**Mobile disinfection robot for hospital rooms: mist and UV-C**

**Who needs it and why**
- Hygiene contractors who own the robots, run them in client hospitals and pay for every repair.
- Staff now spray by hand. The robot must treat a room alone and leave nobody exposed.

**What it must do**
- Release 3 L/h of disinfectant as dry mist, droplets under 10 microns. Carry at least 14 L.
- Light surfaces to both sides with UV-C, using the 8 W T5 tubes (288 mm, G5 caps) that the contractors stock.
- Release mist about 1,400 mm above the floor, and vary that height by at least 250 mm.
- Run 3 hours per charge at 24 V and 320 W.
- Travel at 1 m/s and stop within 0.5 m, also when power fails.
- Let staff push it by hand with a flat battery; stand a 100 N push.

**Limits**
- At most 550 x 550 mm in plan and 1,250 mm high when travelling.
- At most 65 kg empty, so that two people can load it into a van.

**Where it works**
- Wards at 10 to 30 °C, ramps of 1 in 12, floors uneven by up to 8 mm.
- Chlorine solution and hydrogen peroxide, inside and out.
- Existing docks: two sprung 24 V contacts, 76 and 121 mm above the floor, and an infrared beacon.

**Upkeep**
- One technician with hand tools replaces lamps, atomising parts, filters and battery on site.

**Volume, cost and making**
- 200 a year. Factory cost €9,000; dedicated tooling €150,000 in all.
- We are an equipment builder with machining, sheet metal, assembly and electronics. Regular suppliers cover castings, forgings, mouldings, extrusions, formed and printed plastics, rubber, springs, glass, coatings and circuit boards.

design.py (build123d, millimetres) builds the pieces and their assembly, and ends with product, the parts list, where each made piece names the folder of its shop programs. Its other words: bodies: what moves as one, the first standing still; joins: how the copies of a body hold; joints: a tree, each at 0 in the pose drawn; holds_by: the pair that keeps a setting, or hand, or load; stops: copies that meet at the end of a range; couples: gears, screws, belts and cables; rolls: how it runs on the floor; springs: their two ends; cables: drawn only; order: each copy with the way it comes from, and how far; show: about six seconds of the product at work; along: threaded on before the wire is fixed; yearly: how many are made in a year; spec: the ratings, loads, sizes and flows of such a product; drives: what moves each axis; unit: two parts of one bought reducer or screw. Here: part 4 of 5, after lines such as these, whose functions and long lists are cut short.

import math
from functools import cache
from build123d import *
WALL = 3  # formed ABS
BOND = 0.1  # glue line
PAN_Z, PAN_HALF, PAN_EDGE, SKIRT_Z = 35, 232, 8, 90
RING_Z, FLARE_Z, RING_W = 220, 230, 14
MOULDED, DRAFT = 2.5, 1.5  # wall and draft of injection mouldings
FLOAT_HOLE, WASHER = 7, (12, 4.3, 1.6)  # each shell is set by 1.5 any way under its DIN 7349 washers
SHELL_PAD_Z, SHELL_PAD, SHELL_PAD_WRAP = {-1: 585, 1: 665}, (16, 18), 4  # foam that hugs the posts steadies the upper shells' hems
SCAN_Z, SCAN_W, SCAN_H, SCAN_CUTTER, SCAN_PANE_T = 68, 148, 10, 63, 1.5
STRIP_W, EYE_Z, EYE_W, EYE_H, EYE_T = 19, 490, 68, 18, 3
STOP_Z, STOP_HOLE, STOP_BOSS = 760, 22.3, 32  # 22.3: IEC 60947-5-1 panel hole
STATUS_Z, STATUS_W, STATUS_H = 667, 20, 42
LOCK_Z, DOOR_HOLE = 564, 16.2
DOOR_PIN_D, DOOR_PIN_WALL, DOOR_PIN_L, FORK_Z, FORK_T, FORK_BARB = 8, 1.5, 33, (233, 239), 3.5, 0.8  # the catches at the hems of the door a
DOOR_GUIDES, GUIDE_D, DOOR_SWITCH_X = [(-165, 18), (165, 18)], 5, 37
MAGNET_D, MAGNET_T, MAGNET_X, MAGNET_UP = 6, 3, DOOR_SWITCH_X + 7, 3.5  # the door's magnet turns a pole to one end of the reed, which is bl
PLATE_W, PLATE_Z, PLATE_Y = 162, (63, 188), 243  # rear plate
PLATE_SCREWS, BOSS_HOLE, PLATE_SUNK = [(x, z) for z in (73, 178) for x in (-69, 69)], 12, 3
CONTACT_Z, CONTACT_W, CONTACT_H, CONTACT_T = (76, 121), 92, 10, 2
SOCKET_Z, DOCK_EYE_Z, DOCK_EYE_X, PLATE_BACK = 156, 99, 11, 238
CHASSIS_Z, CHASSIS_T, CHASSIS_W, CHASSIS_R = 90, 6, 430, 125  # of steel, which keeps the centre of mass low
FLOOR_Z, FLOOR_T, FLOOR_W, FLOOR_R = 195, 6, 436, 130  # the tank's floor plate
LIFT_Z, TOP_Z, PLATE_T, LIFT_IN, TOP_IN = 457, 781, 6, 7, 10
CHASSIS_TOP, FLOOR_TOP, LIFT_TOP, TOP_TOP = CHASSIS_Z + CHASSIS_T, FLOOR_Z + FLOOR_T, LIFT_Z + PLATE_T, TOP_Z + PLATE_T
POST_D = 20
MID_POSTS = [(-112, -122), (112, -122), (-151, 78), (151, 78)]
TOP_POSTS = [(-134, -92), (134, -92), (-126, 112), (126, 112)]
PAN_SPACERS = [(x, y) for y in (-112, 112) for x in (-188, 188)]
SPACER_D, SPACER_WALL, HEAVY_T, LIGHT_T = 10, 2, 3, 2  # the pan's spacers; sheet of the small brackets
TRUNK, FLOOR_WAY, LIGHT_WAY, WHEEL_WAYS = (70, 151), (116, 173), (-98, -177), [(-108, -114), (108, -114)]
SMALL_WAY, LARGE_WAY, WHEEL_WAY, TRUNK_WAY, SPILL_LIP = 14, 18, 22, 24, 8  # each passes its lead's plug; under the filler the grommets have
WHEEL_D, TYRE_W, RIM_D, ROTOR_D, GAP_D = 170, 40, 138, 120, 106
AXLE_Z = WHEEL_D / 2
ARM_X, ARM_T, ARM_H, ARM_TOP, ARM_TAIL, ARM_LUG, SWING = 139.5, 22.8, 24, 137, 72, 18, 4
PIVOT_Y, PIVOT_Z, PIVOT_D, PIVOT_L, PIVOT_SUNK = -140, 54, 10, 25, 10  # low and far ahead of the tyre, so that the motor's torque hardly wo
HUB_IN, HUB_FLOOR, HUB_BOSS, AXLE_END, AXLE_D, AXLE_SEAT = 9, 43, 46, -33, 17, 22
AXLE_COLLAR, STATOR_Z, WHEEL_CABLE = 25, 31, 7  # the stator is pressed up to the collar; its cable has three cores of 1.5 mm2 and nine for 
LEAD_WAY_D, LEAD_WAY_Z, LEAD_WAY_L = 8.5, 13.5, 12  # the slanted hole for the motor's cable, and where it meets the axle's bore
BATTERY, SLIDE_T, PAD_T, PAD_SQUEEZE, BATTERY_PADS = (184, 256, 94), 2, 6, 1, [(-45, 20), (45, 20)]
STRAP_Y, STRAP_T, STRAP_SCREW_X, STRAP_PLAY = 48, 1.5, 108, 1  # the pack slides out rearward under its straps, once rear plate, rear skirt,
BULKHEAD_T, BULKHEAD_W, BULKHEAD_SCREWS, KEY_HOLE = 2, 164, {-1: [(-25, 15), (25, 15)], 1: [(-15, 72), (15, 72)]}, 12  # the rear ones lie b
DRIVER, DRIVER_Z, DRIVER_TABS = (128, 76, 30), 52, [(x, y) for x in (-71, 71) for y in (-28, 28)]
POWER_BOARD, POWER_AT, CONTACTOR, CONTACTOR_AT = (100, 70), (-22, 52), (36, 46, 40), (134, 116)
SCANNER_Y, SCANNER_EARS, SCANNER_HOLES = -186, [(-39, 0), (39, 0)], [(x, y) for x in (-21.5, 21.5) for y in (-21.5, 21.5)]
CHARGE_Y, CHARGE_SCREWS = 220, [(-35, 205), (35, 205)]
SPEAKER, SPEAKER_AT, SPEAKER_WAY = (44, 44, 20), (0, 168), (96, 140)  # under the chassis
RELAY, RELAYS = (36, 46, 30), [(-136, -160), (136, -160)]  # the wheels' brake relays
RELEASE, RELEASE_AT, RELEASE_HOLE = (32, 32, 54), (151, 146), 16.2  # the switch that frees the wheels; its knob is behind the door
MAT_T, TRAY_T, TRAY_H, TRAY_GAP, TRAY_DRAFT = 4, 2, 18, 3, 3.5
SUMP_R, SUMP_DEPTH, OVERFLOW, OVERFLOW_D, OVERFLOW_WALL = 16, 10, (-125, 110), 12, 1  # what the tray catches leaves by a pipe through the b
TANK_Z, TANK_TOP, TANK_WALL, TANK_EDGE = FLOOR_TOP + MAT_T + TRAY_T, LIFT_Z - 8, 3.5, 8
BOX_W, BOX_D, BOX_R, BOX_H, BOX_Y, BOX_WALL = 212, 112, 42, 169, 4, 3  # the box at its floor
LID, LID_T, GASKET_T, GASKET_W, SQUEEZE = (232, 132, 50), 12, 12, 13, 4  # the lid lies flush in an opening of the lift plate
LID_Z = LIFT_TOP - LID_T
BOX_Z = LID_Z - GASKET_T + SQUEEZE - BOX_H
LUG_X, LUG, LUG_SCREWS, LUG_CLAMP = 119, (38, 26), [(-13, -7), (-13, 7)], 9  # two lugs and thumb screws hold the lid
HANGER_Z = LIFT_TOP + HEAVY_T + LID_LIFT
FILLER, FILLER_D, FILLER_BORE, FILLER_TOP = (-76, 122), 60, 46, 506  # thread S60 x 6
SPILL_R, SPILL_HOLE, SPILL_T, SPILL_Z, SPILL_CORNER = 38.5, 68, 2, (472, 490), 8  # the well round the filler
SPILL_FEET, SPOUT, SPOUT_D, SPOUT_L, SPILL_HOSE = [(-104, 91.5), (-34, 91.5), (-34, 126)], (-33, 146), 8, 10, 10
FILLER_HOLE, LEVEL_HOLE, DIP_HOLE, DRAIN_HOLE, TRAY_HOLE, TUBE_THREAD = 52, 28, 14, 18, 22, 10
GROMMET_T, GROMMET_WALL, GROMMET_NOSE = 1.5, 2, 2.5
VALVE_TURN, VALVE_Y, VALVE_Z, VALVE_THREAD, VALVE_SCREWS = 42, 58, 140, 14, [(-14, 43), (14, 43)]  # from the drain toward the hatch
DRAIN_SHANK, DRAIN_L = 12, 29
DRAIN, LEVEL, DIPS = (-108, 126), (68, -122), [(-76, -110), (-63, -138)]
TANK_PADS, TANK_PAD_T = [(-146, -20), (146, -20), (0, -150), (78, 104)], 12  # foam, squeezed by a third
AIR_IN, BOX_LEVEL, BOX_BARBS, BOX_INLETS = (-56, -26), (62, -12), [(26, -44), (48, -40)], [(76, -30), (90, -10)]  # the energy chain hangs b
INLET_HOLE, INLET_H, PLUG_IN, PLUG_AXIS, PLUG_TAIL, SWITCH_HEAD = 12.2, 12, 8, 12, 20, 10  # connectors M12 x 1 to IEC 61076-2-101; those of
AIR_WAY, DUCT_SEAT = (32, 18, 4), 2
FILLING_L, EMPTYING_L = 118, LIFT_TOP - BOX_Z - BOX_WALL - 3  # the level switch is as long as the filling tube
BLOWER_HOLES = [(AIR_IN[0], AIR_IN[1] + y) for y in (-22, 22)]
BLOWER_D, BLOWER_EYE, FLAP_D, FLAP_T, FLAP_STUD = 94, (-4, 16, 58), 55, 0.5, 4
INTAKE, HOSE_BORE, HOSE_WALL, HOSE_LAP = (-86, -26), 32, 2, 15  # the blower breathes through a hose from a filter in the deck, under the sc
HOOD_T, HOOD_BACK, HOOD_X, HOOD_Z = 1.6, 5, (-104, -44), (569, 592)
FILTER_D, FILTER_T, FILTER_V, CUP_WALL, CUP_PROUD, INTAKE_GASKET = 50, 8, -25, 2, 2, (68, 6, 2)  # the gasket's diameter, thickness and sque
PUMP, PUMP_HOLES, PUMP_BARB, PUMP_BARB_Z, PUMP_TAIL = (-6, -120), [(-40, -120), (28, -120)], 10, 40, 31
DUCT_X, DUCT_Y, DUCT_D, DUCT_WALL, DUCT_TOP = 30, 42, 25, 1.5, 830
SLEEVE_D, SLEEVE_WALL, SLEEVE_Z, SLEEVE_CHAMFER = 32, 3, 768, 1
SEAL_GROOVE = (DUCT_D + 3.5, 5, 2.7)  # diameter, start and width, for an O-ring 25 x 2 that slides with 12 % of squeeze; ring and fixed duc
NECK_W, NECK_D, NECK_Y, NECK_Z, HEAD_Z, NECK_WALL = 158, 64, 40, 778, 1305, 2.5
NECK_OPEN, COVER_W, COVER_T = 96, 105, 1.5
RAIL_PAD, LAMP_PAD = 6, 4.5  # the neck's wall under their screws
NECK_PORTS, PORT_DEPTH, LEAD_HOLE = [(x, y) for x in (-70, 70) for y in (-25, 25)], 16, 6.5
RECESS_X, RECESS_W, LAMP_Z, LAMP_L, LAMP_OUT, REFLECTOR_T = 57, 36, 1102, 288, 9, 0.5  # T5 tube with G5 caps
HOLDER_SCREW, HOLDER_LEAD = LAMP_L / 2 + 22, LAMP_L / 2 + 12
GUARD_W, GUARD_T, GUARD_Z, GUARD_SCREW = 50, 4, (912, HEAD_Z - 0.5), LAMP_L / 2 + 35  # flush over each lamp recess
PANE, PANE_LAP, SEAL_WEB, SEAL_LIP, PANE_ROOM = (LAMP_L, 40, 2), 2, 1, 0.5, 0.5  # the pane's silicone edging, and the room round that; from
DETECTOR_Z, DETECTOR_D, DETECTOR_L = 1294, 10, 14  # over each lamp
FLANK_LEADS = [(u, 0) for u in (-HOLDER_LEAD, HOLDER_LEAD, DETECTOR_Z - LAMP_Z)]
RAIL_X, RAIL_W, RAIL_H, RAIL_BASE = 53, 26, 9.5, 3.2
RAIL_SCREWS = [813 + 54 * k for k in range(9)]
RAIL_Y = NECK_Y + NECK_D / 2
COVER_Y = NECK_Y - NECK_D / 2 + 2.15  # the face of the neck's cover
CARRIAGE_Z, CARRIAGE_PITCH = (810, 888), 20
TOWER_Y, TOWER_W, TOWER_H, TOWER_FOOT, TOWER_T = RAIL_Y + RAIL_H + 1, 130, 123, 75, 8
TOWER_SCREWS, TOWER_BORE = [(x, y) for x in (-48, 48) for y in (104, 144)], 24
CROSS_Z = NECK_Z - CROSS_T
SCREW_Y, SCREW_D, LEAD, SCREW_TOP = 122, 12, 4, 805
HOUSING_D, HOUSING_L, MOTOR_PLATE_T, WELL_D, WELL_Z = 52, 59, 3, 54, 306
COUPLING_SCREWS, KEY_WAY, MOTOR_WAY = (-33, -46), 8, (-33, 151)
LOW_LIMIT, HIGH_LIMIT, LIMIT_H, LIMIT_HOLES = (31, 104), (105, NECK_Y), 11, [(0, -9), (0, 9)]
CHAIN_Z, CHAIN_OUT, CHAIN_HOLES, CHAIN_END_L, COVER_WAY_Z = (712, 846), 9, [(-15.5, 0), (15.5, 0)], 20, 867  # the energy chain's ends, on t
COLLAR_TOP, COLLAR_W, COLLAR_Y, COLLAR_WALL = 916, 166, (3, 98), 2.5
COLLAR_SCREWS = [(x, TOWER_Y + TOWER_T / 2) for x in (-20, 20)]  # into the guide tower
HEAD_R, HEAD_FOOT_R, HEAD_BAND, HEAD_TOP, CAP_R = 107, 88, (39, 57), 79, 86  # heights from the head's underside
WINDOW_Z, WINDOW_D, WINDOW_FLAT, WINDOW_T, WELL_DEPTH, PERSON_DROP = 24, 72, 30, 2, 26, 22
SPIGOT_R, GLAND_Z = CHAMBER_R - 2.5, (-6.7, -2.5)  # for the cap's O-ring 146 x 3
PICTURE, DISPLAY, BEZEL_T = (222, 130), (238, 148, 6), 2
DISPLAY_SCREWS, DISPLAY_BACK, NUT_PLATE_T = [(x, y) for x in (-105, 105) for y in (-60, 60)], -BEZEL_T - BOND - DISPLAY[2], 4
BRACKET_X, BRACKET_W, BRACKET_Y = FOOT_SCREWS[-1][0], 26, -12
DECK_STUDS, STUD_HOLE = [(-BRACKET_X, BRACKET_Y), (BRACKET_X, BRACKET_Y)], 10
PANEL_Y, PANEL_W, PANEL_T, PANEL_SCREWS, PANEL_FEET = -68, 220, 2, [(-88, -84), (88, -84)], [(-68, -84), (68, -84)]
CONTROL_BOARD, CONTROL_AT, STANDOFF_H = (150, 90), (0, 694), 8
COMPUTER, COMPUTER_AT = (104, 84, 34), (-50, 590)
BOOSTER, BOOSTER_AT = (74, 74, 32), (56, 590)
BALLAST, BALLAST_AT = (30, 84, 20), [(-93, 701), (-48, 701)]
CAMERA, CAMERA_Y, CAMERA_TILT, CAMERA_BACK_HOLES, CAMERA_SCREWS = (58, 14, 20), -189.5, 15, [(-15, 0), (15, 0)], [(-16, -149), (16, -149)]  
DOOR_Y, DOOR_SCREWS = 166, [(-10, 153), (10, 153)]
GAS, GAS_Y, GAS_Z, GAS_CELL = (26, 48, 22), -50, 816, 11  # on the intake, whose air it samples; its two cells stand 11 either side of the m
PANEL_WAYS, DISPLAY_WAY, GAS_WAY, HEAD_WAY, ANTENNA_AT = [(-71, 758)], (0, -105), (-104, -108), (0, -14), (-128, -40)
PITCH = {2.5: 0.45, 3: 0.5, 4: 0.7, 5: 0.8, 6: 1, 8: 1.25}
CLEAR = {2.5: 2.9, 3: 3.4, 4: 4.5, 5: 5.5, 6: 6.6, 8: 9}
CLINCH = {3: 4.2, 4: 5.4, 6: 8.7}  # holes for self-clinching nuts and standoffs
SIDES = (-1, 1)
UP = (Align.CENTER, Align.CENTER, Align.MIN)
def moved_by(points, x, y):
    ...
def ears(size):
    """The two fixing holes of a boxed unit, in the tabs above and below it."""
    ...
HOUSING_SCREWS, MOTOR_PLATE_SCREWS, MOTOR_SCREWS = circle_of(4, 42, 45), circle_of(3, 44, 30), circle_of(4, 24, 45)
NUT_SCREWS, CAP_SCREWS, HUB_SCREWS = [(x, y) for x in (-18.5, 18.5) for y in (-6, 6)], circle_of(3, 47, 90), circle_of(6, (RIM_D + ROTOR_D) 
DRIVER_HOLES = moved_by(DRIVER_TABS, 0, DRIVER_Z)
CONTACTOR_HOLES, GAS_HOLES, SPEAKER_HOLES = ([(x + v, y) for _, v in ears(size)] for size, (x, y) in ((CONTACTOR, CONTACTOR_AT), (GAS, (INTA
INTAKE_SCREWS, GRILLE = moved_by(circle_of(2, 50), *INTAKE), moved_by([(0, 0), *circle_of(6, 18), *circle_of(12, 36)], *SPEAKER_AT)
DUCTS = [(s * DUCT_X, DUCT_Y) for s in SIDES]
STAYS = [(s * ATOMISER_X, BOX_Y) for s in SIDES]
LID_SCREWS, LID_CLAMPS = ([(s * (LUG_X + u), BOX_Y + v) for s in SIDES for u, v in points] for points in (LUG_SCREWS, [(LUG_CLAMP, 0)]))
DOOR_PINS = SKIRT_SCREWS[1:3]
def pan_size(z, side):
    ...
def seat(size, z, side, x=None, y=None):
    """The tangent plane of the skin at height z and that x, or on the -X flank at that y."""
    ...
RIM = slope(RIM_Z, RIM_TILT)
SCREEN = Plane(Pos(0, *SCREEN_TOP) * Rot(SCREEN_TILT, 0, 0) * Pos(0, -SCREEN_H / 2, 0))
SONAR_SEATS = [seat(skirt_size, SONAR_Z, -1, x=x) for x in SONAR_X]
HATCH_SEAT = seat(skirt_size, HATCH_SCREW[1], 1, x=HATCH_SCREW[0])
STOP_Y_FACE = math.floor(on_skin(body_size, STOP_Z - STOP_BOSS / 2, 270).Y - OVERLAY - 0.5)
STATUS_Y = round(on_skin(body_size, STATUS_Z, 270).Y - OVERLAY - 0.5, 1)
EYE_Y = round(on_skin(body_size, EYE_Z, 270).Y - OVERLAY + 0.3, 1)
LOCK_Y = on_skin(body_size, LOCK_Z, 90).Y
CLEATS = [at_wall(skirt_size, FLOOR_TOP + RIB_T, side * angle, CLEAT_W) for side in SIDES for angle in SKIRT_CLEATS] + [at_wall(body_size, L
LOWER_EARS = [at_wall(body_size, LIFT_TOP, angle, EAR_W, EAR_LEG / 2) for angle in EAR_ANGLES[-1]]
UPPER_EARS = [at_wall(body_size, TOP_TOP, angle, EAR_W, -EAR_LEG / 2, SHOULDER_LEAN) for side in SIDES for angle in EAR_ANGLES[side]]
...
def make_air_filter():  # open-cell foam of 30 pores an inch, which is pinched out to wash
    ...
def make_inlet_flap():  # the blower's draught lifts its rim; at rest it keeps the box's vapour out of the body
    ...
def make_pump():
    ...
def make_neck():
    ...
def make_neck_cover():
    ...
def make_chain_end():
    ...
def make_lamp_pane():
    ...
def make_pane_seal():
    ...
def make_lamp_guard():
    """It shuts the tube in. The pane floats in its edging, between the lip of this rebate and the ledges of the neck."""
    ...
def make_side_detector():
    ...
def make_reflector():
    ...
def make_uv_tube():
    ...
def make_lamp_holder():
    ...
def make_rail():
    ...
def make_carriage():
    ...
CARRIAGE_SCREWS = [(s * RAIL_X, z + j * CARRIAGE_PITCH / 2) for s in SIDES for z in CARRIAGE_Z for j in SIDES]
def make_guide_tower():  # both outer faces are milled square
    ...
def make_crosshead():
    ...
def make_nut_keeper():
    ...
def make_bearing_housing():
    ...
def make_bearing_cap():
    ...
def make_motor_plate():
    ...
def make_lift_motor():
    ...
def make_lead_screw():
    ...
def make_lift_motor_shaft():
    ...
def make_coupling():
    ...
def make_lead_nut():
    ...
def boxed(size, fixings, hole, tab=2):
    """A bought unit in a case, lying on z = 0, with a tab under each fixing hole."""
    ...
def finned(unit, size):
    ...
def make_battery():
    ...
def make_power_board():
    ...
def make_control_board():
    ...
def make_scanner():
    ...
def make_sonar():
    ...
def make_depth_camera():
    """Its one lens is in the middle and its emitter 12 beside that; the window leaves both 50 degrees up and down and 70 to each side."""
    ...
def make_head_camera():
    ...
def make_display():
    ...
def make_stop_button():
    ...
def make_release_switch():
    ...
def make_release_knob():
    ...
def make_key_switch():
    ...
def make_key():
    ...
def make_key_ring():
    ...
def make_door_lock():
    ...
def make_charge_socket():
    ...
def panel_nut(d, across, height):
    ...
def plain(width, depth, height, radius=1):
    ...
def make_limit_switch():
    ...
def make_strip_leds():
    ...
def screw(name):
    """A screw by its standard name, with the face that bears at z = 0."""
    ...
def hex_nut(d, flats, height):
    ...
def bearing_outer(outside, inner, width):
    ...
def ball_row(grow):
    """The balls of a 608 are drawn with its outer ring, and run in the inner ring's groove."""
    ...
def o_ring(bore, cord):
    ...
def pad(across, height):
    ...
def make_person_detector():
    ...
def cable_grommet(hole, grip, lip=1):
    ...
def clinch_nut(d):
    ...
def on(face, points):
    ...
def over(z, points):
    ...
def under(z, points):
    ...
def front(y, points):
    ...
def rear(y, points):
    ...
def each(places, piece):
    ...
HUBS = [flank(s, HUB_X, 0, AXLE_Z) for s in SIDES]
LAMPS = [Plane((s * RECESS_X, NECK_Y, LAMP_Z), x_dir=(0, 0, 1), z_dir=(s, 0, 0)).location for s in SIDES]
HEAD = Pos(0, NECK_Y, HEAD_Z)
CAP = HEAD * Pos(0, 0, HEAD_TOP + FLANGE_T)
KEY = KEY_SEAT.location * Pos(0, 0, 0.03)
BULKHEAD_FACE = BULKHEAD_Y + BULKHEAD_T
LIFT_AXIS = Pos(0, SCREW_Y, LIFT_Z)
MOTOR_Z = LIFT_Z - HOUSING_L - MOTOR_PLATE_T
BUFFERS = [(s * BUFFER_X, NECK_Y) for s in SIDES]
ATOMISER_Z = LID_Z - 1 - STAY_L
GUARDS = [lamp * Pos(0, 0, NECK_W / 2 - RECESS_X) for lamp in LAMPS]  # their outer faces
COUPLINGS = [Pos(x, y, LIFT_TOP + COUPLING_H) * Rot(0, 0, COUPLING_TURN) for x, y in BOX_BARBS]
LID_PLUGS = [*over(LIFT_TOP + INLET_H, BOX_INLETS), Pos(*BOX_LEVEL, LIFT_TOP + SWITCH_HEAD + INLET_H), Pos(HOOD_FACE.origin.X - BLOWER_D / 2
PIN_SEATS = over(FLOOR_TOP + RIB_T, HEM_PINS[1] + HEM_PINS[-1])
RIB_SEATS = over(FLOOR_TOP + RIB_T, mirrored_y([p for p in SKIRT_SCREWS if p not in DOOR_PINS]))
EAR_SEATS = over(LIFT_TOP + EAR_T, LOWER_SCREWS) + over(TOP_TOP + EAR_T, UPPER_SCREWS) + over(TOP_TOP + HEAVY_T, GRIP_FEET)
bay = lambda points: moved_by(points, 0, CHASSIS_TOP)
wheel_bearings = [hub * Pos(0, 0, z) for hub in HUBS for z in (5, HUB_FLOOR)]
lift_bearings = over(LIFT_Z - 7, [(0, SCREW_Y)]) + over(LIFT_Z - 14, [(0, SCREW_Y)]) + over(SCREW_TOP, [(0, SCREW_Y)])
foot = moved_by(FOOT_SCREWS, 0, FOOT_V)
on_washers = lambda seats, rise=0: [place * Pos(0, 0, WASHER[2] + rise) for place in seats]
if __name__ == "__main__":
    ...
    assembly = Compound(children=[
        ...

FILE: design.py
        *each([hub * LEAD_WAY.location for hub in HUBS], ring(LEAD_WAY_D - 0.04, WHEEL_CABLE + 0.2, 3, 17)),  # Lead sleeve
        *each(HUBS, make_axle_spacer()),  # Axle spacer
        *each([hub * Pos(0, 0, -ARM_T - 8) for hub in HUBS], hex_nut(16, 24, 8)),  # Axle nut
        *each(under(AXLE_Z - AXLE_FLAT[2] - 10, [(s * ARM_X, 0) for s in SIDES]), screw("ISO4026 M6x10")),  # Axle set screw
        *each(HUBS, make_stator_key()),  # Stator key
        *each(HUBS, make_wheel_stator()),  # Wheel stator
        *each(HUBS, ring(60, AXLE_COLLAR + 0.04, 15.6, 17.2)),  # Wheel encoder
        *each(HUBS, ring(58, HUB_BOSS + 0.04, 11.5, 14)),  # Encoder ring
        *each(HUBS, ring(ROTOR_D - 0.04, GAP_D, 14, HUB_FLOOR)),  # Wheel rotor
        *each(HUBS, make_wheel_hub()),  # Wheel hub
        *each(HUBS, make_hub_cover()),  # Hub cover
        *each([hub * Pos(x, y, 3.02) * Rot(180, 0, 0) for hub in HUBS for x, y in HUB_SCREWS], screw("ISO10642 M3x12")),  # Hub screw
        *each(HUBS, make_tyre()),  # Tyre
        *each(wheel_bearings, ring(22.8, AXLE_D, 0, 10)),  # Wheel bearing inner
        *each(wheel_bearings, bearing_outer(35, 22.8, 10)),  # Wheel bearing outer
        Pos(0, 0, CHASSIS_TOP) * make_battery_slide(),  # Battery slide-1
        Pos(0, 0, CHASSIS_TOP + SLIDE_T) * make_battery(),  # Battery-1
        *each([Pos(0, s * STRAP_Y, CHASSIS_TOP) * Rot(0, 0, 90) for s in SIDES], make_battery_strap()),  # Battery strap
        *each(over(CHASSIS_TOP + STRAP_T, STRAP_SCREWS) + over(CHASSIS_TOP + BULKHEAD_T, BULKHEAD_FEET), screw("ISO7380 M5x8")),  # Bay screw
        Pos(0, -BULKHEAD_Y, CHASSIS_TOP) * Rot(0, 0, 180) * make_front_bulkhead(),  # Front bulkhead-1
        Pos(0, BULKHEAD_Y, CHASSIS_TOP) * make_rear_bulkhead(),  # Rear bulkhead-1
        *each(front(-BULKHEAD_Y, bay(BATTERY_PADS)) + rear(BULKHEAD_Y, bay(BATTERY_PADS)), pad(20, PAD_T)),  # Battery pad
        *each(front(-BULKHEAD_FACE, bay([(0, DRIVER_Z)])), finned(boxed(DRIVER, DRIVER_TABS, CLEAR[4], 3), DRIVER)),  # Wheel driver
        Pos(*CONTACTOR_AT, CHASSIS_TOP) * Rot(0, 0, 90) * boxed(CONTACTOR, ears(CONTACTOR), CLEAR[4], 3),  # Contactor-1
        *each(front(-BULKHEAD_FACE - 3, bay(DRIVER_HOLES)), screw("ISO7380 M4x8")),  # Driver screw
        *each(over(CHASSIS_TOP, RELAYS), boxed(RELAY, ears(RELAY), CLEAR[4], 3)),  # Brake relay
        *each(over(CHASSIS_TOP + 3, RELAY_SCREWS + CONTACTOR_HOLES), screw("ISO7380 M4x10")),  # Relay screw
        *each(rear(-BULKHEAD_Y, bay(DRIVER_HOLES)) + front(CHARGE_Y - HEAVY_T, PLATE_SCREWS) + under(TOP_Z - PANEL_T, PANEL_SCREWS) + over(BRACKET_FOOT + HEAVY_T / 2, DECK_STUDS), clinch_nut(4)),  # Clinch nut
        *each(rear(BULKHEAD_FACE + STANDOFF_H, bay([POWER_AT])), make_power_board()),  # Power board
        *each(front(PANEL_Y - STANDOFF_H, [CONTROL_AT]), make_control_board()),  # Control board
        *each(rear(BULKHEAD_Y, bay(POWER_HOLES)) + front(PANEL_Y + PANEL_T, CONTROL_HOLES), ring(CLINCH[3], 3, 0, PANEL_T + STANDOFF_H)),  # Board standoff
        *each(rear(BULKHEAD_FACE + STANDOFF_H + 1.6, bay(POWER_HOLES)) + front(PANEL_Y - STANDOFF_H - 1.6, CONTROL_HOLES), screw("ISO7380 M3x6")),  # Board screw
        Pos(0, SCANNER_Y, CHASSIS_TOP) * make_scanner_plate(),  # Scanner plate-1
        Pos(0, SCANNER_Y, CHASSIS_TOP) * make_scanner(),  # Laser scanner-1
        *each(over(CHASSIS_TOP + LIGHT_T, moved_by(SCANNER_HOLES, 0, SCANNER_Y)), screw("ISO4762 M2.5x5")),  # Scanner screw
        *each(over(CHASSIS_TOP + LIGHT_T, moved_by(SCANNER_EARS, 0, SCANNER_Y)), screw("ISO7380 M4x8")),  # Scanner plate screw
        Pos(*SPEAKER_AT, CHASSIS_Z) * Rot(180, 0, 90) * boxed(SPEAKER, ears(SPEAKER), CLEAR[3]),  # Speaker-1
        *each(under(CHASSIS_Z - 2, SPEAKER_HOLES), screw("ISO7380 M3x6")),  # Speaker screw
        *each(over(CHASSIS_TOP, [SPEAKER_WAY]) + over(FLOOR_TOP, [LIGHT_WAY]) + over(TOP_TOP, [GAS_WAY]), cable_grommet(SMALL_WAY, PLATE_T)),  # Plate grommet
        *each(over(LIFT_TOP, [TRUNK, MOTOR_WAY]) + over(FLOOR_TOP, [FLOOR_WAY]), cable_grommet(TRUNK_WAY, PLATE_T, SPILL_LIP)),  # Trunk grommet
        *each(over(CHASSIS_TOP, WHEEL_WAYS), cable_grommet(WHEEL_WAY, CHASSIS_T)),  # Wheel grommet
        Pos(0, 0, FLOOR_Z) * make_floor_plate(),  # Floor plate-1
        *each([Pos(0, CHARGE_Y, z) for z in (CHASSIS_Z, FLOOR_Z)], make_charge_bracket()),  # Charge bracket
        *each(under(CHASSIS_Z - HEAVY_T, DOOR_PINS), screw("ISO7380 M4x8")),  # Charge bracket screw
        *each(over(FLOOR_TOP, CHARGE_SCREWS), screw("ISO7380 M4x10")),  # Upper bracket screw
        Pos(*RELEASE_AT, FLOOR_TOP) * make_release_switch(),  # Release switch-1
        Pos(*RELEASE_AT, FLOOR_TOP) * Rot(180, 0, 0) * panel_nut(16, 22, 4),  # Release nut-1
        Pos(*RELEASE_AT, FLOOR_TOP) * make_release_knob(),  # Release knob-1
        *each(over(FLOOR_TOP, MID_POSTS), make_middle_post()),  # Middle post
        *each(under(FLOOR_Z, MID_POSTS) + over(LIFT_TOP, MID_POSTS), screw("ISO7380 M6x20")),  # Middle post screw
        Pos(0, 0, FLOOR_TOP) * make_tank_mat(),  # Tank mat-1
        Pos(0, 0, FLOOR_TOP + MAT_T) * make_drip_tray(),  # Drip tray-1
        Pos(*DRAIN, TANK_Z - SUMP_DEPTH) * diaphragm_grommet(TRAY_HOLE, DRAIN_SHANK),  # Tray grommet-1
        Pos(*OVERFLOW, PAN_Z - 2) * make_overflow_pipe(),  # Overflow pipe-1
        Location() * make_tank(),  # Tank-1
        Pos(*FILLER, TANK_TOP) * make_filler_neck(),  # Filler neck-1
        Pos(*FILLER, FILLER_TOP) * make_strainer(),  # Strainer-1
        Pos(*FILLER, FILLER_TOP) * make_filler_cap(),  # Filler cap-1
        Pos(*LEVEL, TANK_TOP) * make_level_sensor(),  # Tank level sensor-1
        Pos(*LEVEL, TANK_TOP) * tank_grommet(LEVEL_HOLE),  # Sensor grommet-1
        *each(over(TANK_TOP, DIPS), make_dip_tube()),  # Dip tube
        *each(over(TANK_TOP, DIPS), tank_grommet(DIP_HOLE)),  # Dip grommet
        Pos(*DRAIN, TANK_Z) * Rot(180, 0, 0) * tank_grommet(DRAIN_HOLE),  # Drain grommet-1
        Pos(*DRAIN, TANK_Z) * Rot(180, 0, 0) * make_drain_spigot(),  # Drain spigot-1
        VALVE * Pos(0, VALVE_Y, FLOOR_Z) * make_valve_bracket(),  # Valve bracket-1
        *each(under(FLOOR_Z - LIGHT_T, VALVE_FEET), screw("ISO7380 M4x8")),  # Valve bracket screw
        VALVE * rear(VALVE_Y, [(0, VALVE_Z)])[0] * make_drain_valve(),  # Drain valve-1
        VALVE * rear(VALVE_Y - LIGHT_T, [(0, VALVE_Z)])[0] * panel_nut(VALVE_THREAD, 20, 5),  # Valve nut-1
        *each(over(LIFT_Z, TANK_PADS), pad(20, TANK_PAD_T)),  # Tank pad
        Pos(0, BOX_Y, BOX_Z) * make_atomising_box(),  # Atomising box-1
        Pos(0, 0, LID_Z - GASKET_T) * make_box_gasket(),  # Box gasket-1
        Pos(0, 0, LID_Z) * make_box_lid(),  # Box lid-1
        *each([Pos(s * LUG_X, BOX_Y, LIFT_TOP) * Rot(0, 0, 180 * (s < 0)) for s in SIDES], make_lid_lug()),  # Lid lug
        *each(over(LIFT_TOP + HEAVY_T, LID_SCREWS), screw("ISO7380 M4x10")),  # Lid screw
        *each(over(LIFT_TOP + HEAVY_T, LID_CLAMPS), make_thumb_screw()),  # Thumb screw
        *each(over(LID_Z - 1, STAYS), ring(10, 5.3, 0, 1)),  # Stay washer
        *each(over(ATOMISER_Z, STAYS), make_atomiser_stay()),  # Atomiser stay
        *each(over(LIFT_TOP + 0.02, STAYS), screw("ISO10642 M5x20")),  # Stay screw
        *each(over(ATOMISER_Z, STAYS), make_atomiser()),  # Atomiser
        Pos(*BOX_LEVEL, LIFT_TOP) * make_box_level_switch(),  # Box level switch-1
        Pos(*BOX_BARBS[0], LIFT_TOP) * box_tube(EMPTYING_L),  # Box emptying tube-1
        Pos(*BOX_BARBS[1], LIFT_TOP) * box_tube(FILLING_L),  # Box filling tube-1
        *each(COUPLINGS, make_hose_coupling()),  # Hose coupling
        *each(over(LIFT_TOP, BOX_INLETS), make_lid_inlet()),  # Lid inlet
        *each(under(LIFT_TOP, BOX_INLETS), panel_nut(12, 17, 3)),  # Inlet nut
        *each(LID_PLUGS[:2] + LID_PLUGS[3:], make_lid_plug()),  # Lid plug
        LID_PLUGS[2] * make_lid_plug(),  # Signal plug-1
        *each(over(LID_Z + DUCT_SEAT, DUCTS), make_fixed_duct()),  # Fixed duct
        Pos(0, 0, LIFT_Z) * make_lift_plate(),  # Lift plate-1
        Location() * make_spill_well(),  # Spill well-1
        Pos(*FILLER, SPILL_Z[0] + SPILL_T) * diaphragm_grommet(SPILL_HOLE, FILLER_D),  # Filler grommet-1
        *each(under(LIFT_Z, SPILL_FEET), screw("TAPPING 2.9x13")),  # Spill well screw
        Pos(0, SCREW_Y, LIFT_Z + 1) * make_spill_collar(),  # Spill collar-1
        Pos(*AIR_IN, LIFT_TOP) * make_blower(),  # Blower-1
        Location() * make_intake_hood(),  # Intake hood-1
        Pos(*INTAKE, HOOD_Z[1]) * make_intake_hose(),  # Intake hose-1
        Location() * make_filter_holder(),  # Filter holder-1
        *each(under(TOP_Z, INTAKE_SCREWS), screw("TAPPING 2.9x13")),  # Filter holder screw
        CUP.offset(-WALL - INTAKE_GASKET[1] + INTAKE_GASKET[2]).location * make_intake_gasket(),  # Intake gasket-1
        CUP.offset(-FILTER_T).location * make_air_filter(),  # Air filter-1
        HOOD_FACE.offset(-FLAP_T).location * make_inlet_flap(),  # Inlet flap-1
        Pos(*PUMP, LIFT_TOP) * make_pump(),  # Pump-1
        *each(over(LIFT_TOP + 2, CAMERA_SCREWS + PANEL_FEET), screw("ISO7380 M4x8")),  # Mounting screw
        *each(over(LIFT_TOP + 3, DOOR_SCREWS + BLOWER_HOLES + PUMP_HOLES) + over(TOP_TOP, PANEL_SCREWS), screw("ISO7380 M4x10")),  # Long mounting screw
        front(GAS_Y, [(INTAKE[0], GAS_Z)])[0] * Rot(0, 0, 90) * boxed(GAS, ears(GAS), CLEAR[3]),  # Gas sensor-1
        *each(front(GAS_Y - 2, GAS_HOLES), screw("TAPPING 2.9x9.5")),  # Gas sensor screw
        Pos(0, DOOR_Y, LIFT_TOP) * make_door_bracket(),  # Door bracket-1
        *each(front(DOOR_Y - HEAVY_T, [(0, LOCK_Z)]), clinch_nut(6)),  # Lock nut
        *each(over(LIFT_TOP, DOOR_GUIDES), make_door_guide()),  # Door guide
        Pos(DOOR_SWITCH_X, DOOR_Y - 7, LIFT_TOP) * plain(24, 10, 9),  # Door switch-1
        Pos(0, 0, LIFT_TOP) * make_camera_bracket(),  # Camera bracket-1
        EYE.location * make_depth_camera(),  # Depth camera-1
        *each([place * Rot(180, 0, 0) for place in on(EYE.offset(-LIGHT_T), CAMERA_BACK_HOLES)], screw("ISO7380 M3x6")),  # Depth camera screw
        Pos(0, PANEL_Y, LIFT_TOP) * make_electronics_panel(),  # Electronics panel-1
        *each(front(PANEL_Y, [COMPUTER_AT]), finned(boxed(COMPUTER, ears(COMPUTER), CLEAR[3]), COMPUTER)),  # Computer
        *each(front(PANEL_Y, [BOOSTER_AT]), finned(boxed(BOOSTER, ears(BOOSTER), CLEAR[3]), BOOSTER)),  # Atomiser converter
        *each(rear(PANEL_Y + PANEL_T, BALLAST_AT), boxed(BALLAST, ears(BALLAST), CLEAR[3])),  # Lamp ballast
        *each(front(PANEL_Y - 2, unit_holes(FRONT_UNITS)) + rear(PANEL_Y + PANEL_T + 2, unit_holes(REAR_UNITS)), screw("ISO7380 M3x6")),  # Unit screw
        *each(rear(PANEL_Y + PANEL_T, unit_holes(FRONT_UNITS)) + front(PANEL_Y, unit_holes(REAR_UNITS) + PANEL_CHAIN_HOLES) + rear(COVER_Y + COVER_T, NECK_CHAIN_HOLES), clinch_nut(3)),  # Unit nut
        *each(front(PANEL_Y, PANEL_WAYS) + front(COVER_Y, [(0, COVER_WAY_Z)]), cable_grommet(LARGE_WAY, PANEL_T)),  # Panel grommet
        *each(rear(PANEL_Y + PANEL_T, [(0, CHAIN_Z[0])]) + front(COVER_Y, [(0, CHAIN_Z[1])]), make_chain_end()),  # Chain end
        *each(rear(PANEL_Y + PANEL_T + 3, PANEL_CHAIN_HOLES) + front(COVER_Y - 3, NECK_CHAIN_HOLES), screw("ISO7380 M3x8")),  # Chain screw
        *each(over(LIFT_TOP, TOP_POSTS), make_top_post()),  # Top post
        *each(under(LIFT_Z, TOP_POSTS) + over(TOP_TOP, TOP_POSTS), screw("ISO7380 M6x20")),  # Top post screw
        Pos(0, 0, TOP_Z) * make_top_plate(),  # Top plate-1
        *each(over(HANGER_Z, LID_CLAMPS), make_lid_hanger()),  # Lid hanger
        *each(over(TOP_TOP, LID_CLAMPS), screw("ISO7380 M5x16")),  # Hanger screw
        *each([Plane((x, y, SHELL_PAD_Z[1 if y > 0 else -1]), z_dir=(-x, -y, 0)).offset(SHELL_PAD_WRAP - POST_D / 2).location for x, y in TOP_POSTS], pad(*SHELL_PAD)),  # Shell pad
        Pos(*DISPLAY_WAY, TOP_TOP) * cable_grommet(LARGE_WAY, PLATE_T),  # Display grommet-1
        *each(over(TOP_TOP, DECK_STUDS), cable_grommet(STUD_HOLE, PLATE_T)),  # Deck grommet
        Pos(*ANTENNA_AT, TOP_TOP) * plain(14, 70, 8),  # Antenna-1
        LIFT_AXIS * make_bearing_housing(),  # Bearing housing-1
        *each(over(LIFT_TOP, moved_by(HOUSING_SCREWS, 0, SCREW_Y)), screw("ISO7380 M4x14")),  # Housing screw
        *each(lift_bearings, ring(12.5, 8, 0, 7) - ball_row(0.05)),  # Lift bearing inner
        *each(lift_bearings, bearing_outer(22, 12.5, 7) + ball_row(0)),  # Lift bearing outer
        LIFT_AXIS * make_lead_screw(),  # Lead screw-1
        LIFT_AXIS * Pos(0, 0, -14) * Rot(180, 0, 0) * hex_nut(8, 13, 9.2),  # Bearing nut-1
        LIFT_AXIS * make_coupling(),  # Coupling-1
        *each(rear(SCREW_Y + 8.5, [(0, LIFT_Z + z) for z in COUPLING_SCREWS]), screw("ISO4026 M4x6")),  # Coupling screw
        Pos(0, SCREW_Y, MOTOR_Z) * make_motor_plate(),  # Motor plate-1
        Pos(0, SCREW_Y, MOTOR_Z) * make_lift_motor(),  # Lift motor-1
        Pos(0, SCREW_Y, MOTOR_Z) * make_lift_motor_shaft(),  # Lift motor shaft-1
        *each(over(MOTOR_Z + MOTOR_PLATE_T, moved_by(MOTOR_SCREWS, 0, SCREW_Y)), screw("ISO4762 M3x8")),  # Motor screw
        *each(under(MOTOR_Z, moved_by(MOTOR_PLATE_SCREWS, 0, SCREW_Y)), screw("ISO4762 M3x10")),  # Motor plate screw
        Pos(0, TOWER_Y, TOP_TOP) * make_guide_tower(),  # Guide tower-1
        *each(over(TOP_TOP + TOWER_T, TOWER_SCREWS), screw("ISO4762 M4x14")),  # Tower screw
        Pos(0, SCREW_Y, TOP_TOP + TOWER_T) * make_bearing_cap(),  # Bearing cap-1
        *each(over(TOP_TOP + TOWER_T + 22, moved_by(CAP_SCREWS, 0, SCREW_Y)), screw("ISO4762 M4x30")),  # Bearing cap screw

        *each([Pos(s * RAIL_X, RAIL_Y, z) for s in SIDES for z in CARRIAGE_Z], make_carriage()),  # Carriage
        *each(rear(TOWER_Y + TOWER_T, CARRIAGE_SCREWS), screw("ISO7380 M4x14")),  # Carriage screw
        *each(under(LIFT_TOP, BUFFERS) + over(TOP_Z, BUFFERS), pad(10, 3)),  # Lift buffer
        *each(over(LIFT_TOP, [LOW_LIMIT]) + under(TOP_Z, [HIGH_LIMIT]), make_limit_switch()),  # Limit switch
        *each(over(LIFT_TOP + LIMIT_H, LOW_LIMIT_SCREWS) + under(TOP_Z - LIMIT_H, HIGH_LIMIT_SCREWS), screw("ISO4762 M3x16")),  # Limit switch screw
        Pos(0, 0, CROSS_Z) * make_crosshead(),  # Crosshead-1
        Pos(0, SCREW_Y, NECK_Z) * make_lead_nut(),  # Lead nut-1
        Pos(0, SCREW_Y, NECK_Z) * make_nut_keeper(),  # Nut keeper-1
        *each(over(NECK_Z + HEAVY_T, moved_by(NUT_SCREWS, 0, SCREW_Y)), screw("ISO7380 M3x10")),  # Lead nut screw
        *each(over(SLEEVE_Z + SEAL_GROOVE[1] + SEAL_GROOVE[2] / 2, DUCTS), o_ring(DUCT_D, 2)),  # Duct seal
        *each(over(SLEEVE_Z, DUCTS), make_sliding_duct()),  # Sliding duct
        Pos(0, NECK_Y, NECK_Z) * make_neck(),  # Neck-1
        *each(under(CROSS_Z, moved_by(NECK_PORTS, 0, NECK_Y)), screw("ISO7380 M5x25")),  # Crosshead screw
        *each(front(COVER_Y + COVER_T, [(0, NECK_Z + 0.2)]), make_neck_cover()),  # Neck cover
        *each([Pos(s * RAIL_X, RAIL_Y, NECK_Z) for s in SIDES], make_rail()),  # Rail
        *each(rear(RAIL_Y + RAIL_BASE - 0.02, [(s * RAIL_X, z) for s in SIDES for z in RAIL_SCREWS]), screw("ISO10642 M4x10")),  # Rail screw
        *each([lamp * Pos(u, v) for lamp in LAMPS for u, v in FLANK_LEADS], ring(LEAD_HOLE - 0.04, 5, -LAMP_PAD - 0.5, 0)),  # Neck sleeve
        *each(LAMPS, make_reflector()),  # Reflector
        *each([lamp * Pos(0, 0, REFLECTOR_T + LAMP_OUT) * Rot(0, 90, 0) for lamp in LAMPS], make_uv_tube()),  # UV tube
        *each([lamp * Rot(0, 0, turn) * Pos(LAMP_L / 2, 0, REFLECTOR_T) for lamp in LAMPS for turn in (0, 180)], make_lamp_holder()),  # Lamp holder
        *each([lamp * Pos(j * HOLDER_SCREW, 0, REFLECTOR_T + 3) for lamp in LAMPS for j in SIDES], screw("ISO7380 M3x8")),  # Lamp screw
        *each([guard * Pos(0, 0, -GUARD_T) for guard in GUARDS], make_lamp_guard()),  # Lamp guard
        *each([guard * Pos(0, 0, -GUARD_T) for guard in GUARDS], make_pane_seal()),  # Pane seal
        *each([guard * Pos(0, 0, SEAL_LIP - GUARD_T) for guard in GUARDS], make_lamp_pane()),  # Lamp pane
        *each([guard * Pos(j * GUARD_SCREW, 0, 0.02) for guard in GUARDS for j in SIDES], screw("ISO10642 M3x25")),  # Guard screw
        *each([guard * Pos(DETECTOR_Z - LAMP_Z, 0) for guard in GUARDS], make_side_detector()),  # Side detector
        HEAD * make_head_shell(),  # Head shell-1
        *each(over(HEAD_Z + WALL, moved_by(NECK_PORTS, 0, NECK_Y)), screw("ISO7380 M5x16")),  # Head screw
        HEAD * Pos(0, 0, HEAD_BAND[0] + 0.5) * make_head_band(),  # Head band-1
        HEAD * FACE.location * make_camera_well(),  # Camera well-1
        HEAD * FACE.offset(-CAMERA_BACK).location * make_head_camera(),  # Head camera-1
        *each([HEAD * place * Rot(180, 0, 0) for place in on(FACE.offset(-CAMERA_BACK), CAMERA_HOLES)], screw("TAPPING 2.9x9.5")),  # Head camera screw
        HEAD * FACE.location * Pos(0, -PERSON_DROP) * make_person_detector(),  # Person detector-1
        HEAD * FACE.offset(-WINDOW_T).location * make_head_window(),  # Head window-1
        HEAD * make_mist_chamber(),  # Mist chamber-1
        CAP * make_mist_cap(),  # Mist cap-1
        CAP * Pos(0, 0, sum(GLAND_Z) / 2) * o_ring(146, 3),  # Cap seal-1
        CAP * Pos(0, 0, 0.6) * o_ring(5, 1.5),  # Cap screw seal-1
        CAP * Pos(0, 0, 4) * ring(9, 4.3, 0, 0.8),  # Cap washer-1
        CAP * Pos(0, 0, 4.8) * screw("ISO4762 M4x50"),  # Cap screw-1
        HEAD * Pos(0, 0, WALL) * make_head_post(),  # Head post-1
        HEAD * Rot(180, 0, 0) * screw("ISO7380 M4x12"),  # Head post screw-1
        Location() * make_belly_pan(),  # Belly pan-1
        *each(over(PAN_Z + WALL, PAN_SPACERS), make_pan_spacer()),  # Pan spacer
        *each(under(PAN_Z, PAN_SPACERS), screw("ISO7380 M5x60")),  # Pan screw
        Location() * make_scanner_bezel(),  # Scanner bezel-1
        seat(pan_size, SCAN_Z - 0.3, -1, x=0).offset(-WALL + 0.2).location * make_scanner_window(),  # Scanner window-1
        Location() * make_front_skirt(),  # Front skirt-1
        Location() * make_rear_skirt(),  # Rear skirt-1
        *each([Pos(0, 0, FLOOR_TOP) * Rot(0, 0, turn) for turn in (180, 0)], make_skirt_rib()),  # Skirt rib
        *each(CLEATS, make_rib_cleat()),  # Rib cleat
        *each(LOWER_EARS, make_shell_bracket()),  # Shell bracket
        *each(UPPER_EARS, make_shoulder_bracket()),  # Shoulder bracket
        *each(PIN_SEATS + RIB_SEATS + EAR_SEATS, ring(*WASHER[:2], 0, WASHER[2])),  # Shell washer
        *each(on_washers(RIB_SEATS), screw("ISO7380 M4x12")),  # Rib screw
        *each(on_washers(EAR_SEATS), screw("ISO7380 M4x10")),  # Shell screw
        *each(on_washers(PIN_SEATS), make_door_pin()),  # Door pin
        *each(on_washers(PIN_SEATS, DOOR_PIN_L), screw("ISO4762 M4x45")),  # Door pin screw
        *each([face.location for face in SONAR_SEATS], make_sonar()),  # Sonar
        Pos(0, 0, RING_Z) * make_light_ring(),  # Light ring-1
        Pos(0, 0, RING_Z + 1) * make_ring_leds(),  # Ring LEDs-1
        Location() * make_hatch_frame(),  # Hatch frame-1
        Location() * make_drain_hatch(),  # Drain hatch-1
        HATCH_SEAT.offset(0.02).location * screw("ISO7380 M4x12"),  # Hatch screw-1
        HATCH_SEAT.offset(-WALL - 0.4).location * ring(5, 4, -8, 0),  # Hatch insert-1
        Location() * make_rear_plate(),  # Rear plate-1
        *each(rear(PLATE_Y - PLATE_SUNK, PLATE_SCREWS), screw("ISO7380 M4x25")),  # Rear plate screw
        *each(rear(PLATE_Y - 1, [(0, z) for z in CONTACT_Z]), make_charge_contact()),  # Charge contact
        *each(rear(PLATE_Y, [(0, SOCKET_Z)]), make_charge_socket()),  # Charge socket
        *each(rear(PLATE_BACK, [(0, SOCKET_Z)]), panel_nut(16, 22, 4)),  # Socket nut
        *each(front(PLATE_BACK, [(0, DOCK_EYE_Z + 1)]), plain(36, 12, 10)),  # Dock receiver
        Location() * make_lower_front_shell(),  # Lower front shell-1
        Location() * make_front_foot(),  # Front foot-1
        Location() * make_front_band(),  # Front band-1
        Location() * make_upper_strip(),  # Upper strip-1
        *each(front(EYE_Y + EYE_T, [(0, EYE_Z)]), make_eye_window()),  # Eye window
        Location() * make_strip_light(),  # Strip light-1
        Location() * make_strip_leds(),  # Strip LEDs-1
        Location() * make_lower_strip(),  # Lower strip-1
        Location() * make_rear_door(),  # Rear door-1
        Pos(0, 0, LIFT_TOP) * make_door_rib(),  # Door rib-1
        Location() * make_door_foot(),  # Door foot-1
        Pos(MAGNET_X, DOOR_Y, LIFT_TOP + MAGNET_UP) * Rot(-90, 0, 0) * Cylinder(MAGNET_D / 2, MAGNET_T, align=UP),  # Door magnet-1
        *each(rear(LOCK_Y + 0.02, [(0, LOCK_Z)]), make_door_lock()),  # Door lock
        *each(rear(LOCK_Y - WALL - 0.2, [(0, LOCK_Z)]), panel_nut(16, 22, 4)),  # Barrel nut
        Location() * make_upper_front_shell(),  # Upper front shell-1
        Location() * make_chest_panel(),  # Chest panel-1
        *each(front(STOP_Y_FACE, [(0, STOP_Z)]), make_stop_button()),  # Stop button
        *each(front(STOP_Y_FACE + 6, [(0, STOP_Z)]), panel_nut(22, 29, 6)),  # Stop button nut
        *each(front(STATUS_Y + 14, [(0, STATUS_Z)]), plain(STATUS_W, STATUS_H, 14, 2.9)),  # Status light
        Location() * make_upper_rear_shell(),  # Upper rear shell-1
        *each(GRIP_EARS, make_grip_bracket()),  # Grip bracket
        Location() * make_rear_band(),  # Rear band-1
        Location() * make_push_grip(),  # Push grip-1
        *each([face.offset(-HEAVY_T).location * Rot(180, 0, 0) for face in GRIP_BACKS], screw("TAPPING 3.9x16")),  # Grip screw
        KEY * make_key_switch(),  # Key switch-1
        KEY * Pos(0, 0, -WALL - 0.4) * panel_nut(19, 24, 4),  # Key switch nut-1
        *each([KEY * Pos(0, 0, 4), KEY * Pos(0, -14, 29) * Rot(0, 30, 0) * Rot(-90, 0, 0) * Pos(0, 0, -19)], make_key()),  # Key
        KEY * Pos(0, -5, 29) * Rot(0, 90, 0) * make_key_ring(),  # Key ring-1
        *each([Pos(s * BRACKET_X, 0, 0) for s in SIDES], make_deck_bracket()),  # Deck bracket
        *each(over(BRACKET_FOOT - HEAVY_T / 2, DECK_STUDS), make_deck_stud()),  # Deck stud
        RIM.location * make_top_deck(),  # Top deck-1
        RIM.location * make_chest_cap(),  # Chest cap-1
        Location() * make_collar(),  # Collar-1
        *each(over(COLLAR_TOP + 0.02, COLLAR_SCREWS), screw("ISO10642 M4x16")),  # Collar screw
        Pos(0, 0, COLLAR_TOP) * make_wiper(),  # Wiper-1
        SCREEN.location * make_screen_housing(),  # Screen housing-1
        SCREEN.location * DECK_FACE.offset(MOULDED).location * make_screen_nut_plate(),  # Screen nut plate-1
        *each([place * Rot(180, 0, 0) for place in on(UNDER_DECK.offset(-HEAVY_T), foot)], screw("ISO7380 M4x14")),  # Screen screw
        *each([place * Rot(180, 0, 0) for place in on(SCREEN.offset(DISPLAY_BACK - MOULDED), DISPLAY_SCREWS)], screw("ISO7380 M3x6")),  # Display screw
        SCREEN.offset(-BEZEL_T - BOND).location * make_display(),  # Display-1
        SCREEN.offset(-BEZEL_T).location * make_screen_bezel(),  # Screen bezel-1
    ])


# ---------------------------------------------------------------- product
WHITE, GREY, SILVER, BLACK, BLUE = "#e6e6e2 paint", "#a6a7a6 paint", "#cfd0cf paint", "#0d0d10 paint", "#1478ff plastic"
STEEL, SHEET, BAR, BENT = "mild steel S235", "steel DC01", "aluminium 6061-T6", "aluminium 5052-H32"
X, Y, Z = (1, 0, 0), (0, 1, 0), (0, 0, 1)
FORE, DOWNWARD = (0, -1, 0), (0, 0, -1)


def made(material, finish, *names):
    return {name: {"folder": name.lower().replace(" ", "_"), "material": material, "finish": finish} for name in names}


def unit(name, finish, grams, material=None, threads=()):
    return {"bought": name, "finish": finish, "grams": grams, **({"material": material} if material else {}), **({"threads": list(threads)} if threads else {})}


def thread(male, d, start, end, pitch=None):
    return {"male": male, "d": d, "pitch": pitch or PITCH[d], "from": list(start), "to": list(end)}


def on_axis(male, d, z0, z1, pitch=None):
    return [thread(male, d, (0, 0, z0), (0, 0, z1), pitch)]


def sockets(points, d, z0, z1):
    return [thread(False, d, (x, y, z0), (x, y, z1)) for x, y in points]


def copies(name, *numbers):
    """copies("Pin", 3): Pin-1 to Pin-3; copies("Pin", 4, 6): Pin-4 to Pin-6."""
    first, last = (1, numbers[0]) if len(numbers) == 1 else numbers
    return [f"{name}-{k}" for k in range(first, last + 1)]


def one(*names):
    return [f"{name}-1" for name in names]


def put(names, way=None, travel=40, **more):
    names = one(names) if isinstance(names, str) and not names[-1].isdigit() and names[0] != "@" else [names] if isinstance(names, str) else names
    return {"put": names, **({"from": list(way), "travel": travel} if way else {}), **more}


def group(name, steps, way=None, travel=40, **more):
    return [{"group": name, "steps": steps}, put("@" + name, way, travel, **more)]


STANDARD = {
    "ISO4762 M2.5x5": ["Scanner screw"], "ISO4762 M3x8": ["Motor screw"], "ISO4762 M3x10": ["Motor plate screw"], "ISO4762 M3x16": ["Limit switch screw"],
    "ISO4762 M4x14": ["Tower screw"], "ISO4762 M4x16": ["Seat screw"], "ISO4762 M4x30": ["Bearing cap screw"], "ISO4762 M4x45": ["Door pin screw"],
    "ISO7380 M3x6": ["Board screw", "Unit screw", "Depth camera screw", "Display screw", "Speaker screw"], "ISO7380 M3x8": ["Lamp screw", "Chain screw"], "ISO7380 M3x10": ["Lead nut screw"],
    "ISO7380 M4x8": ["Driver screw", "Mounting screw", "Scanner plate screw", "Valve bracket screw", "Charge bracket screw"], "ISO7380 M4x10": ["Long mounting screw", "Relay screw", "Lid screw", "Shell screw", "Upper bracket screw"],
    "ISO7380 M4x12": ["Rib screw", "Hatch screw", "Head post screw"], "ISO7380 M4x14": ["Carriage screw", "Housing screw", "Screen screw"], "ISO7380 M4x25": ["Rear plate screw"],
    "ISO7380 M5x8": ["Bay screw"], "ISO7380 M5x16": ["Head screw", "Hanger screw"], "ISO7380 M5x25": ["Crosshead screw"], "ISO7380 M5x30": ["Caster screw"], "ISO7380 M5x60": ["Pan screw"],
    "ISO7380 M6x20": ["Base post screw", "Middle post screw", "Top post screw", "Pivot post screw"],
    "ISO10642 M3x12": ["Hub screw"], "ISO4026 M4x6": ["Coupling screw"], "ISO4026 M6x10": ["Axle set screw"], "TAPPING 2.9x9.5": ["Head camera screw", "Gas sensor screw"],
    "TAPPING 2.9x13": ["Spill well screw", "Filter holder screw"], "TAPPING 3.9x16": ["Grip screw"],
    "ISO4035 M16x1.5": ["Axle nut"], "ISO7040 M8": ["Bearing nut"], "INSERT M4x8": ["Hatch insert"], "NYLON M4": ["Cap washer"], "NYLON M5": ["Stay washer"],
    "CLINCH M3": ["Unit nut"], "CLINCH M4": ["Clinch nut"], "CLINCH M6": ["Lock nut"], "STANDOFF M3x10": ["Board standoff"], "ISO2338 6x16": ["Pivot post dowel"], "MAGNET 6x3": ["Door magnet"],
    "BEARING 6003": ["Wheel bearing inner", "Wheel bearing outer"], "BEARING 608": ["Lift bearing inner", "Lift bearing outer"],
    "FOOT 10x3": ["Lift buffer"], "FOOT 12x3": ["Droop stop"], "FOOT 20x6": ["Battery pad"],
}
STAINLESS = {"Cap screw": "ISO4762 M4x50", "Rail screw": "ISO10642 M4x10", "Guard screw": "ISO10642 M3x25", "Collar screw": "ISO10642 M4x16", "Stay screw": "ISO10642 M5x20"}  # the mist reaches these
CASTER, WHEEL_MOTOR = "swivel castor 50 mm, polyurethane, 40 kg", "frameless outrunner motor 24 V 150 W, 5 N m, with Hall sensors"
LIFT_MOTOR, LEAD_SCREW, KEY_SWITCH = "geared DC motor 24 V 25 W, 10:1, 300 rpm, 0.6 N m, with Hall encoder", "lead screw Tr12x4 P2, stainless, ends turned, with polymer nut, two flats on its flange", "key switch 19 mm 24 V 3 A with two keys"
RELEASE_SWITCH = "rotary cam switch 16 mm, on-off, five poles, 24 V 20 A, with knob"
PIECES = {
    **made("ABS", WHITE, "Front skirt", "Rear skirt", "Lower front shell", "Rear door", "Upper front shell", "Upper rear shell"),
    **made("ABS", GREY, "Belly pan"), **made("ABS", SILVER, "Top deck"),
    **made("ABS", "white plastic", "Skirt rib", "Door rib", "Battery slide"), **made(BENT, "aluminium", "Rib cleat", "Shell bracket", "Shoulder bracket"),
    **made("ABS", "#0d0d10 plastic", "Front band", "Rear band"), **made("ABS", "#e6e6e2 plastic", "Screen housing"), **made("PVC", "#e6e6e2 plastic", "Mist cap", "Mist chamber"), **made("PA6", WHITE, "Head shell"),
    **made("PA12", WHITE, "Push grip", "Rear plate", "Drain hatch"),
    **made("PA12", BLACK, "Camera well", "Chest panel", "Chest cap", "Upper strip", "Lower strip", "Scanner bezel"),
    **made("PA12", SILVER, "Collar"), **made("PA12", "white plastic", "Hatch frame", "Door foot", "Front foot", "Filter holder", "Intake hood", "Spill well"),
    **made("resin", "#18b4ff plastic", "Strip light"), **made("acrylic", "#26282a plastic", "Eye window"), **made("acrylic", "clear", "Scanner window"),
    **made("acrylic", BLUE, "Light ring"), **made("acrylic", "#0d0d10 plastic", "Head window"), **made("acrylic", "white plastic", "Screen bezel"),
    **made(BAR, "aluminium", "Floor plate", "Lift plate", "Top plate"),
    **made(STEEL, "zinc steel", "Chassis plate", "Charge bracket", "Grip bracket", "Door bracket", "Deck bracket", "Motor plate", "Screen nut plate", "Lid lug", "Nut keeper", "Caster block"),
    **made(SHEET, "zinc steel", "Battery strap", "Front bulkhead", "Rear bulkhead", "Electronics panel", "Camera bracket", "Scanner plate", "Valve bracket"),
    **made(BAR, "aluminium", "Base post", "Middle post", "Top post", "Pivot post", "Pan spacer", "Swing arm", "Wheel hub", "Hub cover", "Axle spacer", "Guide tower", "Crosshead", "Bearing housing", "Bearing cap", "Head post", "Door pin", "Lid hanger", "Spill collar"),
    **made("aluminium 6063-T6", WHITE, "Neck"), **made(BENT, WHITE, "Lamp guard"), **made(BENT, "#b0b0b2 paint", "Neck cover"), **made(BENT, "aluminium", "Head band"), **made("aluminium 1050-H14", "aluminium", "Reflector"),
    **made("steel C45", "steel", "Wheel axle"), **made("spring steel", "blackened steel", "Suspension spring"), **made("acetal (POM)", "black plastic", "Spring seat"),
    **made("brass C260", "nickel", "Charge contact"), **made("stainless steel 316", "stainless steel", "Atomiser stay"),
    **made("HDPE", "#e8e6dc plastic", "Tank", "Atomising box"), **made("PVC", "grey plastic", "Drip tray", "Box lid", "Fixed duct", "Sliding duct", "Overflow pipe"),
    **made("rubber EPDM", "black rubber", "Tank mat"), **made("foam", "black foam", "Box gasket", "Intake gasket", "Air filter"), **made("silicone", "white plastic", "Inlet flap"), **made("felt", "#c8c8c8 felt", "Wiper"),
    **made("FR4", "green", "Power board", "Control board"),
    **{name: {"bought": size} for size, names in STANDARD.items() for name in names},
    **{name: {"bought": size, "material": "rubber FKM"} for name, size in (("Duct seal", "ORING 25x2"), ("Cap seal", "ORING 146x3"), ("Cap screw seal", "ORING 5x1.5"))},
    **{name: {"bought": size, "material": "stainless steel 316", "finish": "stainless steel"} for name, size in STAINLESS.items()},
    "Thumb screw": unit("knurled thumb screw DIN 464 M5 x 10", "stainless steel", 15, "stainless steel 303", on_axis(True, 5, 0, -10)),
    "Door guide": unit("shoulder screw 5 x 6, M4", "stainless steel", 3, "stainless steel 303", on_axis(True, 4, 0, -PLATE_T)),
    "Deck stud": unit("snap-in cover stud 8 mm, M4", "zinc steel", 5, "free-cutting steel 11SMnPb30", on_axis(True, 4, 0, 6)),
    "Tank pad": unit("self-adhesive foam pad 20 x 12", "black foam", 0.5, "foam"), "Shell pad": unit("self-adhesive foam pad 16 x 18", "black foam", 0.5, "foam"),
    "Shell washer": unit("thick washer DIN 7349 M4", "zinc steel", 1.2, STEEL),
    "Axle bush": unit("cable bush 7 x 10", "black rubber", 0.4, "rubber EPDM"), "Lead sleeve": unit("cable sleeve 7 x 8.5", "black rubber", 0.2, "silicone"), "Neck sleeve": unit("cable sleeve 5 x 6.5", "black rubber", 0.1, "silicone"),
    "Stator key": unit("parallel key DIN 6885 A 6 x 6 x 10", "steel", 3, "steel C45"),
    "Caster plate": unit(CASTER, "zinc steel", 95), "Caster fork": unit(CASTER, "zinc steel", 85), "Caster wheel": unit(CASTER, "black plastic", 50),
    "Pivot bush": unit("flanged polymer plain bearing 10 x 12 x 10", "#5a5a50 plastic", 1, "PA6"),
    "Pivot screw": unit("shoulder screw ISO 7379 10 x 35, M8", "blackened steel", 36, "alloy steel 42CrMo4", on_axis(True, 8, -PIVOT_L - PIVOT_SUNK, -PIVOT_L - PIVOT_SUNK - 13)),
    "Bump stop": unit(f"rubber bump stop 18 x {BUMP_L} with M4 stud", "black rubber", 14, "rubber NR", on_axis(True, 4, 0, FLOOR_T)),
    "Wheel stator": unit(WHEEL_MOTOR, "copper", 950), "Wheel rotor": unit(WHEEL_MOTOR, "steel", 540),
    "Wheel encoder": unit("magnetic ring encoder reader 5 V, 4096 counts", "green plastic", 9), "Encoder ring": unit("multipole magnet ring 58 x 46", "black plastic", 10),
    "Tyre": unit("solid tyre 170 x 40", "black rubber", 340, "rubber NR"),
    "Battery": unit("lithium-ion battery pack 24 V 55 Ah of 21700 cells in a steel case, with protection board and thermistor", "#2a4f9e paint", 8000),
    "Wheel driver": unit("two-channel brushless servo driver 24 V, 15 A each, 30 A peak, CAN", "black aluminium", 420), "Contactor": unit("DC contactor 24 V 50 A", "black plastic", 130),
    "Brake relay": unit("motor brake relay 24 V 30 A, three changeover contacts", "black plastic", 85),
    "Release switch": unit(RELEASE_SWITCH, "black plastic", 80, threads=on_axis(True, 16, 6, -FLOOR_T, 1)), "Release knob": unit(RELEASE_SWITCH, "#e0a010 plastic", 6),
    "Release nut": unit("panel nut M16 x 1", "nickel", 5, threads=on_axis(False, 16, 0, -4, 1)),
    "Laser scanner": unit("laser scanner 5 V 1.5 W, 12 m", "black plastic", 110, threads=sockets(SCANNER_HOLES, 2.5, 0, -4)),
    "Filler neck": unit("spin-weld filler neck S60 x 6", "#e8e6dc plastic", 36, "HDPE", on_axis(True, FILLER_D, FILLER_TOP - TANK_TOP, 10, 6)),
    "Strainer": unit("filler strainer 45 mm", "white plastic", 12, "PP"), "Filler cap": unit("vented screw cap S60 x 6 with liner", "blue plastic", 22, "HDPE", on_axis(False, FILLER_D, 1, -19, 6)),
    "Tank level sensor": unit("float level sensor 5 V, 230 mm rod", "white plastic", 45, "PP"),
    "Dip tube": unit("dip tube 6 x 234 with barbed spigot and hose tail", "white plastic", 8, "PP"),
    **{f"Box {job} tube": unit(f"dip tube 6 x {length} with sealing thread M10 x 1 and quick-coupling socket", "white plastic", 8, "PP", on_axis(True, TUBE_THREAD, 0, -LID_T, 1)) for job, length in (("filling", FILLING_L), ("emptying", EMPTYING_L))},
    **{f"{name} grommet": unit(f"top-hat tank grommet {hole - 2 * GROMMET_WALL} x {hole}", "black rubber", 2, "rubber FKM") for name, hole in (("Drain", DRAIN_HOLE), ("Dip", DIP_HOLE), ("Sensor", LEVEL_HOLE))},
    "Drain spigot": unit("tank outlet with 14 mm barbed spigot and 8 mm hose tail", "white plastic", 5, "PP"), "Tray grommet": unit("diaphragm grommet 12 x 22", "black rubber", 1.5, "rubber EPDM"),
    "Drain valve": unit("panel-mounted ball valve M14 x 1 with 8 mm hose tails", "white plastic", 16, "PP", on_axis(True, VALVE_THREAD, 0, -8, 1)),
    "Valve nut": unit("panel nut M14 x 1", "white plastic", 1, "PP", on_axis(False, VALVE_THREAD, 0, -5, 1)),
    "Atomiser": unit("ultrasonic atomiser 36 V 110 W, 1500 mL/h, 1.7 MHz, with thermostat and thermal fuse", "stainless steel", 620, "stainless steel 316", on_axis(True, 5, 0, 8)),
    "Box level switch": unit("level switch 5 V, M12 x 1.5 with seal, M12 connector, A-coded", "white plastic", 16, "PP", on_axis(True, 12, 0, -LID_T, 1.5) + on_axis(True, 12, SWITCH_HEAD + INLET_H, SWITCH_HEAD, 1)),
    "Hose coupling": unit("quick-coupling elbow with shut-off valve, for a hose 4 x 6", "white plastic", 3, "PP"), "Filler grommet": unit("diaphragm grommet 60 x 68", "black rubber", 4, "rubber EPDM"),
    "Lid inlet": unit("sealed panel connector M12 x 1, B-coded, 4 A, moulded on its lead", "stainless steel", 18, "stainless steel 316", on_axis(True, 12, INLET_H, -2, 1)),
    "Inlet nut": unit("panel nut M12 x 1", "nickel", 3, threads=on_axis(False, 12, 0, -3, 1)),
    **{name: unit(f"angled cable connector M12 x 1, {code}-coded, 4 A", "black plastic", 12, threads=on_axis(False, 12, -PLUG_IN, 0, 1)) for name, code in (("Lid plug", "B"), ("Signal plug", "A"))},
    "Intake hose": unit("flexible air duct 32 x 210, wire spiral, with cuffs", "black rubber", 45, "silicone"),
    "Blower": unit("brushless blower 24 V 12 W, M12 connector, B-coded", "black plastic", 175, threads=[thread(True, 12, *((BLOWER_EYE[0] - BLOWER_D / 2 - out, 0, BLOWER_EYE[2]) for out in (INLET_H, 0)), 1)]),
    "Pump": unit("twin peristaltic pump, two motors 24 V 4 W, 200 mL/min each", "#3c3c40 plastic", 260),
    "Gas sensor": unit("two-cell gas sensor 5 V, for hydrogen peroxide and chlorine", "grey plastic", 40),
    "Depth camera": unit("time-of-flight depth camera 5 V 2 W, 70 x 58 degrees, USB", "aluminium", 35, threads=sockets(CAMERA_BACK_HOLES, 3, 0, 5)),
